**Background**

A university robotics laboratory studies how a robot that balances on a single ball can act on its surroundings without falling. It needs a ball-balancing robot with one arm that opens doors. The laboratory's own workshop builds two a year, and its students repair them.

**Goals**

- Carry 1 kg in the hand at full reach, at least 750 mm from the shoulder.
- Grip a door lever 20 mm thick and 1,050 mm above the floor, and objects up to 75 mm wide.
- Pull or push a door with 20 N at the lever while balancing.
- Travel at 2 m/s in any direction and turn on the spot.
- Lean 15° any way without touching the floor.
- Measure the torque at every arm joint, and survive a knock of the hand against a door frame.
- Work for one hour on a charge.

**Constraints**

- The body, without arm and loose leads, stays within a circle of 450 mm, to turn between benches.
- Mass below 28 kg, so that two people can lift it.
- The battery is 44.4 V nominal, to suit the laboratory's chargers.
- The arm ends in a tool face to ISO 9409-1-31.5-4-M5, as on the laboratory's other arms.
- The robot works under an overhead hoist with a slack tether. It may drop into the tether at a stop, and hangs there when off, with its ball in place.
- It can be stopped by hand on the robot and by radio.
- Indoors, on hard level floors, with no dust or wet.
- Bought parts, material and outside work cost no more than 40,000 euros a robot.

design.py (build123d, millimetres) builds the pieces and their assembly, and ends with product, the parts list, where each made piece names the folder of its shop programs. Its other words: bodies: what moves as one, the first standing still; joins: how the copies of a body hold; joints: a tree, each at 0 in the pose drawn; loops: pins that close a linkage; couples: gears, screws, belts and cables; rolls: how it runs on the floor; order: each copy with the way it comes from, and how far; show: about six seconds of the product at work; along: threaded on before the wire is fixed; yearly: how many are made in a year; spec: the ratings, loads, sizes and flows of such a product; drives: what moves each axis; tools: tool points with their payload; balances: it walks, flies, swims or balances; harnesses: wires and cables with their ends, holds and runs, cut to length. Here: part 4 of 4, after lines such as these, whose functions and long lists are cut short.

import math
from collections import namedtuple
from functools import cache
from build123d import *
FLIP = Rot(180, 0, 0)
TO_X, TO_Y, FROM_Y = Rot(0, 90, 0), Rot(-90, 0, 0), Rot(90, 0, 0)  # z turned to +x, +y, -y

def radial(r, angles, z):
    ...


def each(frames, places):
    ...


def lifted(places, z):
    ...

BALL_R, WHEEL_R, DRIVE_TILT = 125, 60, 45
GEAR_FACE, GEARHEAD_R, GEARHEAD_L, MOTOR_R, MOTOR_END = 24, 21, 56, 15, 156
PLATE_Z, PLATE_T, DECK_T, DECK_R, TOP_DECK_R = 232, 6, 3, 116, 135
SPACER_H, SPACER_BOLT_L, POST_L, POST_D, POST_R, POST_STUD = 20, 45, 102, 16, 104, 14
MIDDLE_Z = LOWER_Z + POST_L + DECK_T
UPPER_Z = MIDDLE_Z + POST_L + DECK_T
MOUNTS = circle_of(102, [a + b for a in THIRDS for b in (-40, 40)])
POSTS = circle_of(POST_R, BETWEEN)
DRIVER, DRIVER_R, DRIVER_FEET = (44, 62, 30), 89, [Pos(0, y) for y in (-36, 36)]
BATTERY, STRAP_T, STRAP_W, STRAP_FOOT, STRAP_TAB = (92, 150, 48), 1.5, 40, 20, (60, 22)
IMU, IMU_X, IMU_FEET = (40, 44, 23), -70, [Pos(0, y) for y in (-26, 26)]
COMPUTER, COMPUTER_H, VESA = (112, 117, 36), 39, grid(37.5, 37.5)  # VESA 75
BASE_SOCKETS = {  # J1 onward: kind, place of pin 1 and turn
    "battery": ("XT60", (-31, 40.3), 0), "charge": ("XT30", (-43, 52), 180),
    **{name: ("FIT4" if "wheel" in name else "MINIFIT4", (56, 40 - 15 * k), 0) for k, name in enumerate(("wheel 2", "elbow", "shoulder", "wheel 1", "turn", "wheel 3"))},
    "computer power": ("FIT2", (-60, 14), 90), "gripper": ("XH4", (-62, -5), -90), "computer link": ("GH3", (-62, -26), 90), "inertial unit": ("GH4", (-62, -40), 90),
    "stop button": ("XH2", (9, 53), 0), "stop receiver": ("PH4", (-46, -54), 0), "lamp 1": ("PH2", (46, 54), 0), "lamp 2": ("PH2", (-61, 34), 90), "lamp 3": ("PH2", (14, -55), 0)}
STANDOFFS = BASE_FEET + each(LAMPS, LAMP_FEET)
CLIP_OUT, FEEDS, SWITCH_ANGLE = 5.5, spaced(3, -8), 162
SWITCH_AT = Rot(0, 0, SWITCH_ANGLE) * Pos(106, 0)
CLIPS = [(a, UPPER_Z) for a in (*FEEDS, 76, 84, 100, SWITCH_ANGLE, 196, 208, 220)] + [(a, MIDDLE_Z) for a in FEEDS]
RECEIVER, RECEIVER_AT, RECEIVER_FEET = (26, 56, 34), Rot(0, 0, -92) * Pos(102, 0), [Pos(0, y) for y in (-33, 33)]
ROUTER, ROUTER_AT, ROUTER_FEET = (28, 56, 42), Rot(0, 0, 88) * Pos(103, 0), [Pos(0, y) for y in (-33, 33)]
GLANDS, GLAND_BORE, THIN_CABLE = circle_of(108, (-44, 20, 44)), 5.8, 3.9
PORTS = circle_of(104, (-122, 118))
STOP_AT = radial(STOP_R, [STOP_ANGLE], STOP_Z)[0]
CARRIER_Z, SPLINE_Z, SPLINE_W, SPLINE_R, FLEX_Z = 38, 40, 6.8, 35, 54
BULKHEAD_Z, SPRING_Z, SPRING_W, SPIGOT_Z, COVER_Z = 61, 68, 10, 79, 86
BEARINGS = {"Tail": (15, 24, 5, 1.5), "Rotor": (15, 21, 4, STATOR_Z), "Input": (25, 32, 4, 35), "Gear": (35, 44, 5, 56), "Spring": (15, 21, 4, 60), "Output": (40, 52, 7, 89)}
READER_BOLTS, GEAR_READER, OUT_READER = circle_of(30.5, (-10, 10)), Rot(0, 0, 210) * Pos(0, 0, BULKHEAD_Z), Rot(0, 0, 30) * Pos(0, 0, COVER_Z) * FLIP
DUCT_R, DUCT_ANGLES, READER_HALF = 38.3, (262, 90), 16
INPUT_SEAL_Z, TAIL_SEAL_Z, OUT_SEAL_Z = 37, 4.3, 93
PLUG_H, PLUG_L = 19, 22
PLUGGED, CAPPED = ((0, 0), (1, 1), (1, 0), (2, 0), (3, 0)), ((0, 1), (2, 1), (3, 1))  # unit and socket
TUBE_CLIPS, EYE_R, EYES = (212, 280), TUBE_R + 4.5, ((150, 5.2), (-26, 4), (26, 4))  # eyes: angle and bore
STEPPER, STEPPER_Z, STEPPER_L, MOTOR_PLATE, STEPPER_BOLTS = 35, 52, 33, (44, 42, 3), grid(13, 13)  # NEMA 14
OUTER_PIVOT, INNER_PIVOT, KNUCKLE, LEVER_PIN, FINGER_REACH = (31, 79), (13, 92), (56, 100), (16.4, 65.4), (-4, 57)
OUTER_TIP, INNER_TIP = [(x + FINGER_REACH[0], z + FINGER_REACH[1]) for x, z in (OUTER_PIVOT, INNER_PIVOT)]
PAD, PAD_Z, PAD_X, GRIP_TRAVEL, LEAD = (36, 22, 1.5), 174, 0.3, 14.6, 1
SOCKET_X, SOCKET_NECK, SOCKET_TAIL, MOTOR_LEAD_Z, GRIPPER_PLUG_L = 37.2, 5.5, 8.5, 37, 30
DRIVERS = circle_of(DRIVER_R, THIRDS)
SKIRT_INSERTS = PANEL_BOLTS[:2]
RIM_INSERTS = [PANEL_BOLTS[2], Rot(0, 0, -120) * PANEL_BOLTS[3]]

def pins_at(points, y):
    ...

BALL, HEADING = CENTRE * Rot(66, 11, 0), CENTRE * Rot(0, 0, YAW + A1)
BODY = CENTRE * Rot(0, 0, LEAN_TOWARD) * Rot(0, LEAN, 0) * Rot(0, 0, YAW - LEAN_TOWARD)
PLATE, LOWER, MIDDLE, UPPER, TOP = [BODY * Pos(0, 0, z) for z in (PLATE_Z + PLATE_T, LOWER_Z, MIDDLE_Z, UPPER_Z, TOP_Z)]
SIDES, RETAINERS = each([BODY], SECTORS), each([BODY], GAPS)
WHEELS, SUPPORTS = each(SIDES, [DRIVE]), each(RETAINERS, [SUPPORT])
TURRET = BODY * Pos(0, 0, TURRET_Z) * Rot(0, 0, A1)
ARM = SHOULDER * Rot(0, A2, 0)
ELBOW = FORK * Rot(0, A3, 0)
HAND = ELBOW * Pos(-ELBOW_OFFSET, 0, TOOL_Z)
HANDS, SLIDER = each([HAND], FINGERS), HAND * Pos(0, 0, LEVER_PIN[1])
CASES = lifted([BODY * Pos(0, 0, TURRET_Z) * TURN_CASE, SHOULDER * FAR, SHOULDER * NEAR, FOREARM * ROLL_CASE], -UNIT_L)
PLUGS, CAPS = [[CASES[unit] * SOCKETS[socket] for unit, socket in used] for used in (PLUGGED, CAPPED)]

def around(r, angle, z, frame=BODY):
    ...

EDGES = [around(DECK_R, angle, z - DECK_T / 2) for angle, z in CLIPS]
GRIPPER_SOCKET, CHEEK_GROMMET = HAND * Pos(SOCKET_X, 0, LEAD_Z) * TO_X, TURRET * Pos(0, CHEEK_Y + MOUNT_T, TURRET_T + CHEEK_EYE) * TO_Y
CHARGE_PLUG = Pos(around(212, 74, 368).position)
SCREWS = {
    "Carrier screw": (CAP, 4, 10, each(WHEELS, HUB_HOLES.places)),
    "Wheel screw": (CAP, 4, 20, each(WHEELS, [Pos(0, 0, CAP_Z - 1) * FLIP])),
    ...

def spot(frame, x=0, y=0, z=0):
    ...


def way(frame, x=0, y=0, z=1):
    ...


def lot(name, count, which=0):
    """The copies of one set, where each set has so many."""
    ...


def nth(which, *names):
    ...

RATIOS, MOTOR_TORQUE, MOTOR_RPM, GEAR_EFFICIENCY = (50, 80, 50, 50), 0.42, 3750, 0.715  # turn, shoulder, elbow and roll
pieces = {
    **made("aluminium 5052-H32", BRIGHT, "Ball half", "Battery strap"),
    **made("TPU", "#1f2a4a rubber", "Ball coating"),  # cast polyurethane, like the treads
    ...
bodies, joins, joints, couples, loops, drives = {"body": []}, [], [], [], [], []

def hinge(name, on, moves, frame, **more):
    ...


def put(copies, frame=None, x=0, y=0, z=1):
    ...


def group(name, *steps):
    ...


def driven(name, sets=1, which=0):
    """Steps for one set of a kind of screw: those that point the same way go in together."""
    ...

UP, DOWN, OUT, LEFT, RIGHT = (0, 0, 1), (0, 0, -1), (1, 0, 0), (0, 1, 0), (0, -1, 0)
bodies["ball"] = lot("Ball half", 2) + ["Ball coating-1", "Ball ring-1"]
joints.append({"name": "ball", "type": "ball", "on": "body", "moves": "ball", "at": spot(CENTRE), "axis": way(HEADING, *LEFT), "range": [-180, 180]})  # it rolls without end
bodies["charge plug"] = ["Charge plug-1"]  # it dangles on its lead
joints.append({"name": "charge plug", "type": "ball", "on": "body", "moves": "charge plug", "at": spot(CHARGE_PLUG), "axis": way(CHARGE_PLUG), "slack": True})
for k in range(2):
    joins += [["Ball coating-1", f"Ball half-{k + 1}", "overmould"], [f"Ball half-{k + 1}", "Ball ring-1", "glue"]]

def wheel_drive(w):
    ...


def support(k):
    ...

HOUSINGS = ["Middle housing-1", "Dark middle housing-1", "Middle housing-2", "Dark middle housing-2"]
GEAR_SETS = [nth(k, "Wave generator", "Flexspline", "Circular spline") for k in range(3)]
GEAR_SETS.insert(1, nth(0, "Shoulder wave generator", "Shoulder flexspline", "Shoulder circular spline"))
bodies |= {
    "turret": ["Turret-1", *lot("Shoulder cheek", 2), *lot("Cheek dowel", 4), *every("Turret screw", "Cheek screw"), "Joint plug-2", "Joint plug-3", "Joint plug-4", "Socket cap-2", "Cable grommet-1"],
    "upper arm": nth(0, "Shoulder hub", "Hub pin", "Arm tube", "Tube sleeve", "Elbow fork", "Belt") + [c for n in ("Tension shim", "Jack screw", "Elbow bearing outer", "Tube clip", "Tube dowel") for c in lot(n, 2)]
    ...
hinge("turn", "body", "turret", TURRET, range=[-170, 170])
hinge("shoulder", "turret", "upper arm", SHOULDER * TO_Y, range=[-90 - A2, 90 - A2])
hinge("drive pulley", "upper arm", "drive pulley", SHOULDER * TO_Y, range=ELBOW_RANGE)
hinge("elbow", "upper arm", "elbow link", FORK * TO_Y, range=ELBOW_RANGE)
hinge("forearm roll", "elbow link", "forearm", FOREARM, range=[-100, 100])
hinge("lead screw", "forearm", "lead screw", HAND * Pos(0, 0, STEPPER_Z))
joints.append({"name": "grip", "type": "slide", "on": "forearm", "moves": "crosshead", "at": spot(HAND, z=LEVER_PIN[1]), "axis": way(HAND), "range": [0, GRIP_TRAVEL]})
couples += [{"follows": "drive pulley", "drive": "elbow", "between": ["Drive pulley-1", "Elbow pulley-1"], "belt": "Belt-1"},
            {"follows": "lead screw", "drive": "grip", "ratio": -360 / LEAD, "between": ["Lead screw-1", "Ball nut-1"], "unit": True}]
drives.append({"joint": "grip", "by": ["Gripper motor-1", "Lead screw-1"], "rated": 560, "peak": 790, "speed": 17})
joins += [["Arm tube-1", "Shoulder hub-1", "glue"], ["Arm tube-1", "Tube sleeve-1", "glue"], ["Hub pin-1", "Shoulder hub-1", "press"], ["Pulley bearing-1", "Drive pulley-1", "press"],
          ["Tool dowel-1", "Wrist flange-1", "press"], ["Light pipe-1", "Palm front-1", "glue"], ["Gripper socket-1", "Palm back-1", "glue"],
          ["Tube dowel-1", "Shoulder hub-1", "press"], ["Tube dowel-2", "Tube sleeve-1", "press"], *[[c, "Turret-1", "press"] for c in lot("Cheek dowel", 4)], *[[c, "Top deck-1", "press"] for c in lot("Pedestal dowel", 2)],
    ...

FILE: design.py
def joint_unit(u, joint, fixed, moving, through=None, **more):
    """Enters one series-elastic unit between two links, and gives the group in which it is built."""
    frame, rotor, housing, lug_pins, (generator, flexspline, spline) = CASES[u], f"{joint} rotor", HOUSINGS[u], lot("Lug pin", 4, u), GEAR_SETS[u]
    (gear_ring, out_ring), (gear_reader, out_reader), (rear_seal, front_seal), sockets, pins = [lot(n, 2, u) for n in ("Encoder ring", "Encoder reader", "Housing seal", "Joint socket", "Spring pin")]

    def sets(*names):
        return [c for n in names for c in lot(n, len(SCREWS[n][3]) // 4, u)]

    def fit(name, side):
        return put(nth(u, name), frame, *side)

    def bearing(name, side):
        return put(nth(u, f"{name} bearing inner", f"{name} bearing outer"), frame, *side)

    bodies[fixed] += [housing, spline, gear_reader, out_reader, rear_seal, front_seal, *sockets, *sets("Gear screw", "Reader screw", "Joint board screw", "Rear screw", "Cover screw", "Case screw"),
                      *nth(u, "Rear housing", "Front cover", "Stator", "Bearing carrier", "Case dowel", "Joint board", "Input seal", *[f"{n} bearing outer" for n in ("Tail", "Input", "Gear", "Output")])]
    bodies[moving] += [flexspline, gear_ring, out_ring, *pins, *lug_pins, *sets("Spring screw", "Lug screw", "Flexspline screw"),
                       *nth(u, "Intermediate shaft", "Spiral spring", "Output axle", "Output dowel", "Bearing spacer", "Tail seal", "Output seal", "Spring bearing outer", *[f"{n} bearing inner" for n in BEARINGS if n != "Input"])]
    bodies[rotor] = [generator, *nth(u, "Input shaft", "Rotor", "Rotor bearing outer", "Input bearing inner")]
    hinge(rotor, fixed, rotor, frame * Pos(0, 0, INPUT_SEAL_Z))
    same_way = Vector(way(frame)).dot(Vector(next(j["axis"] for j in joints if j["name"] == joint))) > 0
    couples.append({"follows": rotor, "drive": through or joint, "ratio": -RATIOS[u] if same_way else RATIOS[u], "between": [generator, flexspline], "unit": True})
    # The spring sets the peak. Thermistors in the winding and at the bridge cut the current back when they get hot.
    drives.append({"joint": joint, "by": nth(u, "Stator", "Rotor"), "rated": round(MOTOR_TORQUE * RATIOS[u] * GEAR_EFFICIENCY), "peak": 39, "speed": 6 * MOTOR_RPM // RATIOS[u], **more})
    # One ring of each bearing is pressed, and the other slides, three of them on an O-ring: no group goes home through the balls.
    seats = {"Tail bearing outer": "Rear housing", "Rotor bearing outer": "Input shaft", "Input bearing inner": "Input shaft", "Spring bearing outer": "Intermediate shaft", "Output bearing outer": "Front cover",
             "Case dowel": "Front cover", "Output dowel": "Output axle"}
    joins.extend([*nth(u, *pair), "press"] for pair in seats.items())
    joins.extend([[*nth(u, "Gear bearing outer"), housing, "press"], [generator, *nth(u, "Input shaft"), "glue"], *[[c, host, "press"] for c in lug_pins for host in nth(u, "Intermediate shaft", "Spiral spring")],
                  [*nth(u, "Stator", "Rear housing"), "glue"], [*nth(u, "Rotor", "Input shaft"), "glue"], [gear_ring, *nth(u, "Intermediate shaft"), "glue"], [out_ring, *nth(u, "Output axle"), "glue"],
                  *[[c, host, "press"] for c in pins for host in nth(u, "Output axle", "Spiral spring")], *[[c, *nth(u, "Joint board"), "solder"] for c in sockets + nth(u, "Stator")]])
    return group(
        f"{joint} unit", put(housing), bearing("Gear", UP), put(gear_reader, frame), *driven("Reader screw", 8, 2 * u),
        group(f"{joint} output", put(nth(u, "Output axle")), fit("Output dowel", UP), fit("Output seal", UP), put(out_ring, frame, *DOWN), fit("Spiral spring", DOWN), put(pins, frame, *DOWN), *driven("Spring screw", 4, u),
              group(f"{joint} intermediate", put(nth(u, "Intermediate shaft")), bearing("Spring", UP)), put(f"@{joint} intermediate", frame, *DOWN),
              put(lug_pins, frame, *DOWN), *driven("Lug screw", 4, u), put(gear_ring, frame, *DOWN)),
        put(f"@{joint} output", frame),
        group(f"{joint} cover", put(nth(u, "Front cover")), fit("Case dowel", UP), bearing("Output", DOWN), put(out_reader, frame, *DOWN), *driven("Reader screw", 8, 2 * u + 1), put(front_seal, frame, *DOWN)),
        put(f"@{joint} cover", frame), *driven("Cover screw", 4, u), put(flexspline, frame, *DOWN), *driven("Flexspline screw", 4, u), put(spline, frame, *DOWN),
        group(f"{joint} input", put(nth(u, "Bearing carrier")), fit("Input seal", DOWN), bearing("Input", DOWN), fit("Input shaft", DOWN), put(generator, frame), fit("Rotor", DOWN), bearing("Rotor", DOWN)),
        put(f"@{joint} input", frame, *DOWN), *driven("Gear screw", 4, u), fit("Bearing spacer", DOWN), fit("Tail seal", DOWN),
        group(f"{joint} rear", put(nth(u, "Rear housing")), bearing("Tail", UP), fit("Stator", UP),
              group(f"{joint} board", put(nth(u, "Joint board")), put(sockets, frame, *DOWN)), put(f"@{joint} board", frame), *driven("Joint board screw", 4, u), put(rear_seal, frame)),
        put(f"@{joint} rear", frame, *DOWN), *driven("Rear screw", 4, u))


def finger(k):
    frame, (lever_pin, outer_pin, inner_pin) = HANDS[k], lot("Link pin", 3, k)
    outer, inner, tip = [f"{n} {k + 1}" for n in ("outer link", "inner link", "fingertip")]
    bodies.update({outer: [f"Outer link-{k + 1}", lever_pin, outer_pin], inner: [f"Inner link-{k + 1}", inner_pin], tip: nth(k, "Fingertip", "Finger pad")})
    outer_pivot, inner_pivot, outer_tip, inner_tip, lever = each([frame], pins_at([OUTER_PIVOT, INNER_PIVOT, OUTER_TIP, INNER_TIP, LEVER_PIN], 0))
    hinge(outer, "forearm", outer, outer_pivot)
    hinge(inner, "forearm", inner, inner_pivot)
    hinge(tip, outer, tip, outer_tip)
    loops.extend([{"between": [tip, inner], "at": spot(inner_tip), "axis": way(inner_tip)},
                  {"between": ["crosshead", outer], "type": "slot", "at": spot(lever), "axis": way(lever), "along": way(frame, *OUT)}])
    joins.extend([[lever_pin, f"Outer link-{k + 1}", "press"], [outer_pin, f"Outer link-{k + 1}", "press"], [inner_pin, f"Inner link-{k + 1}", "press"], [*nth(k, "Finger pad", "Fingertip"), "glue"]])
    return [group(f"finger {k + 1}", put(nth(k, "Fingertip")), put(nth(k, "Finger pad"), frame, -1, 0, 0), put(nth(k, "Inner link"), frame, -1, 0, -1), put(inner_pin, frame, *LEFT),
                  put(nth(k, "Outer link"), frame, 1, 0, -1), put([outer_pin, lever_pin], frame, *LEFT)), put(f"@finger {k + 1}", frame, *OUT)]


GLAND_COPIES = ["Thin cable gland-1", *lot("Cable gland", 2)]
order = [
    put("Drive plate-1"), *[step for k in range(len(MOUNTS)) for step in (put(nth(k, "Deck spacer"), BODY), put(nth(k, "Spacer bolt"), BODY, *DOWN))],
    *[step for k in range(3) for step in (group(f"bracket {k + 1}", put(nth(k, "Drive bracket")), put(lot("Bracket dowel", 2, k), BODY)), put(f"@bracket {k + 1}", BODY, *DOWN))], *driven("Bracket screw"),
    put(lot("Retainer arm", 3), BODY, *DOWN), *driven("Retainer screw"),
    *wheel_drive(0), *wheel_drive(1), *wheel_drive(2),
    group("lower deck", put("Lower deck-1"), put(lot("Post", 3), BODY), put(lot("Post nut", 3), BODY, *DOWN)), put("@lower deck", BODY), put(lot("Mount nut", len(MOUNTS)), BODY),
    *[step for k in range(3) for step in (group(f"skirt {k + 1}", put(nth(k, "Skirt segment")), *[put(c, SIDES[k] * p) for c, p in zip(lot("Insert", 2, k), SKIRT_INSERTS)]), put(f"@skirt {k + 1}", RETAINERS[k], *OUT))],
    *driven("Skirt screw"),
    put(lot("Wheel driver", 3), BODY), *driven("Driver screw"),
    put("Middle deck-1", BODY), put(lot("Post", 3, 1), BODY), put("Battery pad-1", BODY), put("Battery-1", BODY), put("Battery strap-1", BODY), *driven("Strap screw"),
    put("Inertial unit-1", BODY), *driven("Sensor screw"),
    group("upper deck", put("Upper deck-1"), put("Computer-1", BODY, *DOWN), *driven("Computer screw"), put(lot("Standoff", len(STANDOFFS)), BODY),
          put(["Base board-1", *lot("Lamp board", 3)], BODY), *driven("Board screw")),
    put("@upper deck", BODY), *[put(c, edge, *OUT) for c, edge in zip(lot("Edge clip", len(CLIPS)), EDGES)], put(lot("Post", 3, 2), BODY),
    group("top deck", put("Top deck-1"), put(lot("Pedestal dowel", 2), BODY), put([*GLAND_COPIES, "Power button-1"], BODY), {**put("Power button nut-1", BODY, *DOWN), "travel": 35},
          group("pedestal", put("Pedestal-1"), joint_unit(0, "turn", "body", "turret"), put("@turn unit", BODY, *DOWN), *driven("Case screw", 4, 0)), put("@pedestal", BODY), *driven("Pedestal screw")),
    put("@top deck", BODY), put(lot("Tether eye", 3), BODY), put(["Stop receiver-1", "Radio link-1"], BODY), *driven("Box screw"), put("Turret-1", BODY), *driven("Turret screw"),
    put(lot("Cheek dowel", 2), ARM, *LEFT), put(lot("Cheek dowel", 2, 1), ARM, *RIGHT),
    group("shoulder", put("Shoulder cheek-1"), put("Cable grommet-1", CHEEK_GROMMET), joint_unit(1, "shoulder", "turret", "upper arm"), put("@shoulder unit", ARM, *LEFT), *driven("Case screw", 4, 1),
          group("upper arm", put("Shoulder hub-1"), put("Hub pin-1", ARM, *LEFT), put("Arm tube-1", ARM), put(lot("Tube clip", 2), ARM), put("Tube sleeve-1", ARM), put(lot("Tube dowel", 2), ARM, *LEFT)),
          put("@upper arm", ARM, *RIGHT), *driven("Hub screw")),
    put("@shoulder", ARM, *LEFT), *driven("Cheek screw", 2, 0),
    group("elbow drive", put("Shoulder cheek-2"), joint_unit(2, "elbow", "turret", "drive pulley", "drive pulley", **{"with": "shoulder"}), put("@elbow unit", ARM, *RIGHT), *driven("Case screw", 4, 2),
          group("drive pulley", put("Drive pulley-1"), put("Pulley bearing-1", ARM, *LEFT)), put("@drive pulley", ARM, *LEFT), *driven("Pulley screw")),
    put("Elbow fork-1", ARM), put(lot("Jack screw", 2), ARM), *driven("Fork screw"),  # left two turns loose until the shims are in
    group("elbow link", put("Elbow link-1"), put("Elbow pulley-1", ELBOW, *OUT), *driven("Ear screw"), joint_unit(3, "forearm roll", "elbow link", "forearm"),
          put("@forearm roll unit", ELBOW, *DOWN), *driven("Case screw", 4, 3)),
    put("@elbow link", ARM), {"put": ["Belt-1"], "in_place": "threaded"},  # laid round its pulley before that goes between the ears, and only fed down the tube here
    # The axle brings one bearing, which goes into the fork by its flange; the other is pressed by both rings, with the axle's head on the anvil.
    group("elbow axle", put("Elbow axle-1"), put(nth(1, "Elbow bearing inner", "Elbow bearing outer"), ARM, *LEFT), put("Elbow shim-2", ARM, *LEFT)), put("@elbow axle", ARM, *RIGHT),
    put("Elbow shim-1", ARM, *LEFT), put(nth(0, "Elbow bearing inner", "Elbow bearing outer"), ARM, *LEFT), put("Circlip-1", ARM, *LEFT),
    put("@elbow drive", ARM, *RIGHT), *driven("Cheek screw", 2, 1), put("Tension shim-1", ARM, *LEFT), put("Tension shim-2", ARM, *RIGHT),
    put("Rod flange-1", HAND), *driven("Flange screw"), put(lot("Forearm rod", 3), HAND), put("Wrist flange-1", HAND), put("Tool dowel-1", HAND), put("Gripper coupling-1", HAND), *driven("Tool screw"),
    group("gripper", put("Palm back-1"), put(lot("Insert", 2, 6) + lot("Pivot pin", 4) + ["Gripper socket-1"], HAND, *RIGHT),
          group("linkage", put(["Gripper motor-1", "Lead screw-1"]), put("Motor plate-1", HAND), *driven("Stepper screw"), put("Ball nut-1", HAND),  # run on from its sleeve
                put("Crosshead-1", HAND), *driven("Nut screw"), *finger(0), *finger(1)), put("@linkage", HAND, *RIGHT),
          group("palm front", put("Palm front-1"), put("Light pipe-1", HAND, *LEFT)), put("@palm front", HAND, *RIGHT), *driven("Palm screw")),
    put("@gripper", HAND), *driven("Coupling screw"),
    *[{**put(c, p), "travel": 14} for c, p in zip([*lot("Socket cap", len(CAPS)), *lot("Joint plug", len(PLUGS)), "Gripper plug-1"], [*CAPS, *PLUGS, GRIPPER_SOCKET])],
    group("ball", put("Ball ring-1"), put("Ball half-1", BALL), put("Ball half-2", BALL, *DOWN), {"put": ["Ball coating-1"], "in_place": "poured"}),
    put("@ball", BODY, *DOWN), *support(0), *support(1), *support(2),
    *[step for k in range(3) for step in (group(f"rim {k + 1}", put(nth(k, "Rim segment")), *[put(c, SIDES[k] * p) for c, p in zip(lot("Insert", 2, 3 + k), RIM_INSERTS)]), put(f"@rim {k + 1}", SIDES[k], *OUT))],
    *driven("Rim screw"),
    group("stop panel", put("Stop panel-1"), put("Stop button-1", BODY * STOP_AT), put("Stop button nut-1", BODY * STOP_AT, *DOWN)),

    *[put(c, frame, *OUT) for c, frame in zip(["@stop panel", *lot("Lattice panel", 2)], RETAINERS)], *driven("Panel screw"), put("Charge plug-1", CHARGE_PLUG, *OUT),
]


# ---------------------------------------------------------------- wiring
# Rails, all from the base board:
#   48 V    12S pack (44.4 V), switched in its protection board by "Power button", through a 30 A fuse; charged through the hanging lead and a 4 A fuse
#           all drives at rated torque and full speed draw 32 A together, for the one second that the arm's ranges allow
#   WHEELS  48 V, 13.5 A, behind a 20 A stop relay; 6.3 A fuse to each wheel
#   ARM     48 V, 16.8 A, behind a second 20 A stop relay; blade fuses, 7.5 A to turn and elbow, 10 A to shoulder and roll
#           both rails share the timed, fused precharge and the brake clamp, each 15 ohm, through diodes
#   24 V    converter, 4 A: computer 1.9 A; gripper 0.8 A (1.6 A fuse, behind a third stop relay); relay coils, stop receiver and lamps (0.5 A fuse)
#   5 V     converter, 0.5 A: inertial unit, and 3.3 V for the balance controller
# Drivers and inputs:
#   wheel motors, Hall sensors, encoders  wheel drivers, by "Motor" and "Sensors"; these by "Wheel", on CAN 1
#   joint motors, Hall and heat sensors   pins in their joint boards; these by "Turn", "Shoulder", "Elbow" and "Roll", on CAN 2
#   joint encoders                        joint boards, by "Gear encoder" and "Output encoder"
#   gripper motor                         its own driver, by "Gripper motor" and "Gripper", on CAN 3
#   stop button and radio stop            in series with the relay coils, by "Stop button" and "Stop receiver"
#   inertial unit and computer            serial ports of the balance controller; no joint has a brake
CUT = {  # free lengths from hold to hold
    "Motor 1": [130], "Sensors 1": [135], "Wheel 1": [110, 110, 75], "Motor 2": [130], "Sensors 2": [135], "Wheel 2": [75, 155, 110, 75], "Motor 3": [130],
    "Sensors 3": [135], "Wheel 3": [75, 175, 110, 75], "Battery": [125, 115], "Computer power": [125, 60], "Computer link": [110, 70], "Inertial unit": [100, 115],
    "Lamp 1": [50], "Lamp 2": [34], "Lamp 3": [60], "Stop receiver": [145], "Radio link": [200, 54], "Charge": [125, 74, 375], "Turn": [100, 105], "Shoulder": [240, 120],
    "Elbow": [120, 500], "Roll": [460, 70, 325], "Gripper": [160, 71, 750, 75, 660], "Gripper motor": [18],
    **{f"Gear encoder {k}": [16, 120] for k in range(1, 5)}, **{f"Output encoder {k}": [31, 180] for k in range(1, 5)}, "Power button": [85, 115], "Stop button": [120, 55],
}
harnesses = []


def socket(name):
    return {"board": "Base board-1", "ref": f"J{list(BASE_SOCKETS).index(name) + 1}", "keyed": "by label and length"}


def end(on, by, frame, **more):
    return {"on": on, "by": by, "at": spot(frame), "out": way(frame), "row": way(frame, *LEFT), **more}


def joint_plug(k):
    unit, which = PLUGGED[k]
    return end(f"Joint socket-{2 * unit + which + 1}", "XT30 2+2", PLUGS[k] * Pos(PLUG_L, 0, PLUG_H) * TO_X, drawn=f"Joint plug-{k + 1}", keyed="by label")


def hold(frame, **how):
    return {**how, "at": spot(frame), "along": way(frame)}


def past(frame, *points):
    return [frame * Pos(p) for p in points]


def clipped(angle, deck, d):
    k = CLIPS.index((angle, deck))
    return hold(EDGES[k] * Pos(CLIP_OUT + d / 2 + 0.2, 0), tie=f"Edge clip-{k + 1}")


def over_edge(angle, d):
    return [around(DECK_R - 8, angle, UPPER_Z + 40), clipped(angle, UPPER_Z, d)]


def on_post(k, z, d, toward):
    """Cloth tape round one of the top posts, for a run that passes its inner side along x."""
    post = UPPER * Pos(POSTS[k].position) * Pos(0, 0, z)
    return hold(post * Pos(0, -math.copysign(POST_D / 2 + d / 2 + 0.2, POSTS[k].position.Y)) * Rot(0, 90 * toward, 0), by="tape", on=f"Post-{7 + k}")


def eye(clip, k):
    return hold(around(EYE_R, EYES[k][0], TUBE_CLIPS[clip], ARM), by=f"Tube clip-{clip + 1}")


def gland(k):
    return [TOP * GLANDS[k] * Pos(0, 0, -18), hold(TOP * GLANDS[k] * Pos(0, 0, 14), by=GLAND_COPIES[k]), TOP * GLANDS[k] * Pos(0, 0, 32)]


def harness(name, after, first, via, last, wires, cable=None, cover=None):
    """One run between two ends. wires: net, size and colour, and amps, for each pin in turn."""
    lengths = iter(CUT.get(name, [0] * 9))
    holds, run = {}, ["a", next(lengths)]
    for step in via:
        if isinstance(step, dict):
            holds[f"h{len(holds) + 1}"] = step
        run += [f"h{len(holds)}", next(lengths)] if isinstance(step, dict) else [spot(step)]
    if cable:
        cores = {"cores": [[net, str(k), str(k), kind.split()[-1], amps] for k, (net, kind, amps) in enumerate(wires, 1)]} if wires else {}
        leads = {"cables": [{"kind": cable[0], "d": cable[1], "from": "a", "to": "b", **cores}]}
    else:
        leads = {"wires": [[net, f"a.{k}", f"b.{k}", kind, amps] for k, (net, kind, amps) in enumerate(wires, 1)]}
    harnesses.append({"name": name, "after": after, "ends": {"a": first, "b": last}, "holds": holds, "runs": [{"via": run + ["b"], **({"cover": cover} if cover else {})}], **leads})


def bus(supply, can, amps, size="AWG22"):
    return [(supply, f"{size} silicone red", amps), (can[0], "AWG26 silicone white", 0.05), ("GND", f"{size} silicone black", amps), (can[1], "AWG26 silicone blue", 0.05)]


def signals(nets, size="AWG28"):
    return [(net, f"{size} {'black' if net == 'GND' else colour}", 0.1) for net, colour in zip(nets.split(), ("red", "white", "yellow", "green", "blue", "grey", "violet"))]


ARM_CAN, ARM_CABLE, UNIT_AMPS = ("H2", "L2"), ("4x0.75 robot cable", GLAND_BORE), 4.2
WHEEL_WAYS = [[], [*past(BODY, (68, 58, 532)), on_post(0, 52, 4.6, -1), *past(BODY, (-15, 84, 526))], [*past(BODY, (68, -56, 526)), on_post(2, 44, 4.6, -1), *past(BODY, (-30, -78, 518))]]
for w, frame in enumerate(WHEELS):
    driver, top, angle = f"Wheel driver-{w + 1}", LOWER * DRIVERS[w] * Pos(0, 0, DRIVER[2]), FEEDS[w]
    for name, side, by, wires, cover in (("Motor", 1, "MR30", [(phase, f"AWG18 silicone {colour}", 4.5) for phase, colour in zip("UVW", ("red", "black", "white"))], "twisted"),
                                         ("Sensors", -1, "JST GH 7", signals("+5V GND HALL1 HALL2 HALL3 A B"), "sleeve")):
        harness(f"{name} {w + 1}", "Driver screw-1", end(f"Gearmotor-{w + 1}", "lead", frame * radial(MOTOR_R, [20 * side], MOTOR_END - 6)[0]),
                past(top, (-36, 13 * side, -10), (-30, 14 * side, 28), (-14, 14 * side, 32)), end(driver, by, top * Pos(-8, 14 * side)), wires, cover=cover)
    harness(f"Wheel {w + 1}", "Post-7", socket(f"wheel {w + 1}"), [*WHEEL_WAYS[w], *over_edge(angle, 4.8), clipped(angle, MIDDLE_Z, 4.8)],
            end(driver, "Micro-Fit 2x2", top * Pos(14, -16)), bus(f"WHEEL{w + 1}", ("H1", "L1"), 4.5, "AWG18"), cover="twisted")

harness("Battery", "Post-7", socket("battery"), [around(70, 112, 522), *over_edge(100, 9.2), around(112, 104, 404)], end("Battery-1", "lead", MIDDLE * Pos(-33, BATTERY[1] / 2, 26) * TO_Y),
        [("GND", "AWG12 silicone black", 30), ("BATTERY", "AWG12 silicone red", 30)])
harness("Power button", "Tether eye-1", end("Power button-1", "solder", TOP * SWITCH_AT * Pos(0, 2, -33) * FLIP, pitch=4), [*over_edge(SWITCH_ANGLE, 2), around(108, 150, 420)],
        end("Battery-1", "JST PH 2", MIDDLE * Pos(-BATTERY[0] / 2, 52, 34) * TO_X * FLIP), signals("ON ON_RETURN", "AWG24"))
PORT_Z = -DECK_T - COMPUTER_H + 12
harness("Computer power", "Post-7", socket("computer power"), over_edge(196, 3.6), end("Computer-1", "barrel", UPPER * Pos(-COMPUTER[0] / 2, -22, PORT_Z) * TO_X * FLIP),
        [("+24V", "AWG20 red", 1.9), ("GND", "AWG20 black", 1.9)], cover="twisted")
harness("Computer link", "Post-7", socket("computer link"), over_edge(208, 2), end("Computer-1", "JST GH 3", UPPER * Pos(-COMPUTER[0] / 2, -44, PORT_Z) * TO_X * FLIP),
        signals("PC_TX PC_RX GND"), cover="twisted")
harness("Inertial unit", "Post-7", socket("inertial unit"), over_edge(220, 2.2), end("Inertial unit-1", "JST GH 4", MIDDLE * Pos(IMU_X - 10, -10, IMU[2])), signals("+5V IMU_TX IMU_RX GND"), cover="twisted")
for k in range(3):
    harness(f"Lamp {k + 1}", "Post-7", socket(f"lamp {k + 1}"), [], {"board": f"Lamp board-{k + 1}", "ref": "J1"}, signals("AUX>+24V GND", "AWG26"))
harness("Stop button", "@stop panel", socket("stop button"), [*over_edge(84, 2), around(110, 89, 452)], end("Stop button-1", "solder", BODY * STOP_AT * Pos(0, 0, -33) * FLIP, pitch=8),
        signals("AUX STOP1", "AWG24"))
harness("Stop receiver", "Box screw-1", socket("stop receiver"), lifted([TOP * PORTS[0]], -20) + [TOP * PORTS[0]],
        end("Stop receiver-1", "lead", TOP * RECEIVER_AT * Pos(-7, -RECEIVER[1] / 2, 24) * FROM_Y), signals("AUX GND STOP1 STOP2"), ("4x0.14 cable", THIN_CABLE))
harness("Radio link", "Box screw-1", end("Radio link-1", "lead", TOP * ROUTER_AT * Pos(-8, ROUTER[1] / 2, 30) * TO_Y), [TOP * PORTS[1], around(106, 108, 548), around(114, 84, 522), over_edge(76, 3.5)[1]],
        end("Computer-1", "USB-A", UPPER * Pos(28, COMPUTER[1] / 2, PORT_Z) * TO_Y), [], ("USB cable", 3.5))
harness("Charge", "Box screw-1", socket("charge"), [*past(BODY, (-25, 60, 535)), on_post(0, 64, GLAND_BORE, 1), *gland(2),
                                                    around(125, 58, 628), around(178, 73, 594), around(198, 74, 535), around(209, 74, 460)],
        end("Charge plug-1", "XT60", CHARGE_PLUG, drawn="Charge plug-1", fitted_in_place=True), [("GND", "black", 3), ("CHARGE", "red", 3)], ("2x0.75 cable", GLAND_BORE))

harness("Turn", "Joint plug-1", socket("turn"), [*past(BODY, (72, -48, 538)), on_post(2, 56, GLAND_BORE, -1), *past(BODY, (-10, -88, 535))], joint_plug(0), bus("TURN", ARM_CAN, UNIT_AMPS), ARM_CABLE)
harness("Shoulder", "Joint plug-2", {**socket("shoulder"), "fitted_in_place": True},
        [*past(BODY, (42, 6, 519), (12, 2, 521), (0, 0, 545), (0, 0, 650)), hold(CHEEK_GROMMET, by="Cable grommet-1"),
         *past(TURRET, (0, 100, 22))], joint_plug(1), bus("SHOULDER", ARM_CAN, 2 * UNIT_AMPS, "AWG18"), cover="braid")
harness("Elbow", "Joint plug-4", {**socket("elbow"), "fitted_in_place": True},
        [*gland(1), around(122, -2, 640), around(150, -5, 612), around(152, 25, 594), around(160, 55, 602), around(168, 62, 650)],
        joint_plug(3), bus("ELBOW", ARM_CAN, UNIT_AMPS), ARM_CABLE)
harness("Roll", "Joint plug-5", joint_plug(2),
        [*past(TURRET, (-84, 104, 72), (-66, 62, 140)), around(44, 150, 160, ARM), eye(0, 0), eye(1, 0), *past(ARM, (-66, 42, 368), (-96, 82, 428), (-66, 96, 486))],
        joint_plug(4), bus("SHOULDER", ARM_CAN, UNIT_AMPS), ARM_CABLE)
harness("Gripper", "Gripper plug-1", {**socket("gripper"), "fitted_in_place": True},
        [*past(BODY, (-40, -28, 520), (10, -70, 538)), on_post(2, 68, THIN_CABLE, 1), *gland(0), *past(TURRET, (-62, -130, 20), (25, -148, 70), (125, -75, 136)), *past(ARM, (100, -25, 165)),
         eye(0, 1), *[around(EYE_R + 1, a, TUBE_CLIPS[0] + 22, ARM) for a in (-14, 14)], eye(0, 2),
         *past(ARM, (108, 10, 162), (160, 0, 96), (255, 0, 70), (293, 0, 174), (262, 0, 370))],
        end("Gripper socket-1", "M8 4", GRIPPER_SOCKET * Pos(0, 0, GRIPPER_PLUG_L), drawn="Gripper plug-1"), bus("GRIPPER", ("H3", "L3"), 0.8), ("4x0.14 robot cable", THIN_CABLE))
harness("Gripper motor", "@linkage", end("Gripper motor-1", "lead", HAND * Pos(STEPPER / 2, 0, MOTOR_LEAD_Z) * TO_X), [],
        end("Gripper socket-1", "solder", GRIPPER_SOCKET * Pos(0, 0, -SOCKET_TAIL) * FLIP, pitch=1.5), bus("GRIPPER", ("H3", "L3"), 0.8, "AWG26"))

# The encoder leads are plugged in while the rear housing is held off; as it shuts they lie down round the wall, both the same way.
for u, frame in enumerate(CASES):
    gear, out = DUCT_ANGLES
    ways = {"Gear": (GEAR_READER * Rot(0, 0, READER_HALF) * Pos(31.5, 0, 1.2) * TO_Y, gear, 120,
                     [hold(around(36.5, gear - 12, BULKHEAD_Z + 1, frame) * TO_Y, by="glue", on=HOUSINGS[u], after=f"Reader screw-{4 * u + 1}")]),
            "Output": (OUT_READER * Rot(0, 0, -READER_HALF) * Pos(30.5, 0, 1.2) * FROM_Y, out, 210,
                       [around(30.5, out - 10, 84.6, frame), hold(around(38, out, SPIGOT_Z + 1, frame), by="glue", on=f"Front cover-{u + 1}", after=f"Reader screw-{4 * u + 3}"),
                        around(39.7, out, 73, frame), around(39.7, out, 66, frame)])}
    for k, (name, (outlet, duct, onward, via)) in enumerate(ways.items()):
        via += [around(DUCT_R + 0.5, duct, z, frame) for z in (BULKHEAD_Z - 3, CARRIER_Z)] + [around(38.5 - 3 * k, duct + a, 35.5 - 2 * k, frame) for a in range(15, onward, 30)]
        harness(f"{name} encoder {u + 1}", f"Tail seal-{u + 1}", end(f"Encoder reader-{2 * u + k + 1}", "lead", frame * outlet), via,
                {"board": f"Joint board-{u + 1}", "ref": f"J{k + 4}", "fitted_in_place": True, "keyed": "by length"}, signals(f"+3V3 GND CLOCK{k + 1} DATA{k + 1}", "AWG30 PTFE"))

# ---------------------------------------------------------------- at work
def stance(seconds, travel, turret, shoulder, elbow, forearm, grip):
    """Each wheel takes that part of the ball's turn which lies along its axle."""
    ball = Vector(way(HEADING, *LEFT)) * math.degrees(travel / BALL_R)
    wheels = {f"wheel {k + 1}": round(-BALL_R / WHEEL_R * ball.dot(Vector(way(frame)))) for k, frame in enumerate(WHEELS)}
    return {"move": {"roll": travel, "turn": turret, "shoulder": shoulder, "elbow": elbow, "forearm roll": forearm, "grip": grip, **wheels}, "seconds": seconds}


product = {
    "name": "Ball-balancing robot with arm",
    "yearly": 2,
    "pieces": pieces,
    "bodies": bodies,
    "joins": joins,
    "joints": joints,
    "couples": couples,
    "loops": loops,
    "drives": drives,
    "harnesses": harnesses,
    "order": order,
    "tools": [{"on": "Gripper coupling-1", "at": spot(HAND, z=PAD_Z), "payload_kg": 1}],  # held level at full reach, it takes 18 of the shoulder unit's 24 N m; the belt leads 7 more to the elbow unit
    "balances": True,  # it has no legs or brakes: it works under a slack tether on its three eyes, which catches it at a stop, and hangs on them when off
    "rolls": {"along": way(HEADING, *OUT), "wheels": [["ball.turn", "Ball coating-1"]]},
    "show": [
        stance(1.5, -300, -60, -45, 45, -45, GRIP_TRAVEL),  # stands off, arm drawn in, hand open
        stance(1.6, 0, 0, 0, 0, 0, GRIP_TRAVEL),  # rolls up and reaches for the handle
        stance(0.7, 0, 0, 0, 0, 0, 2.6),  # grips it
        stance(0.7, 0, 0, 2, 2, 40, 2.6),  # turns it down
        stance(1.8, 300, 25, 14, -30, 40, 2.6),  # leans on the door and follows it round
    ],
    "spec": {"grams": 23000, "volts": 44.4},
}
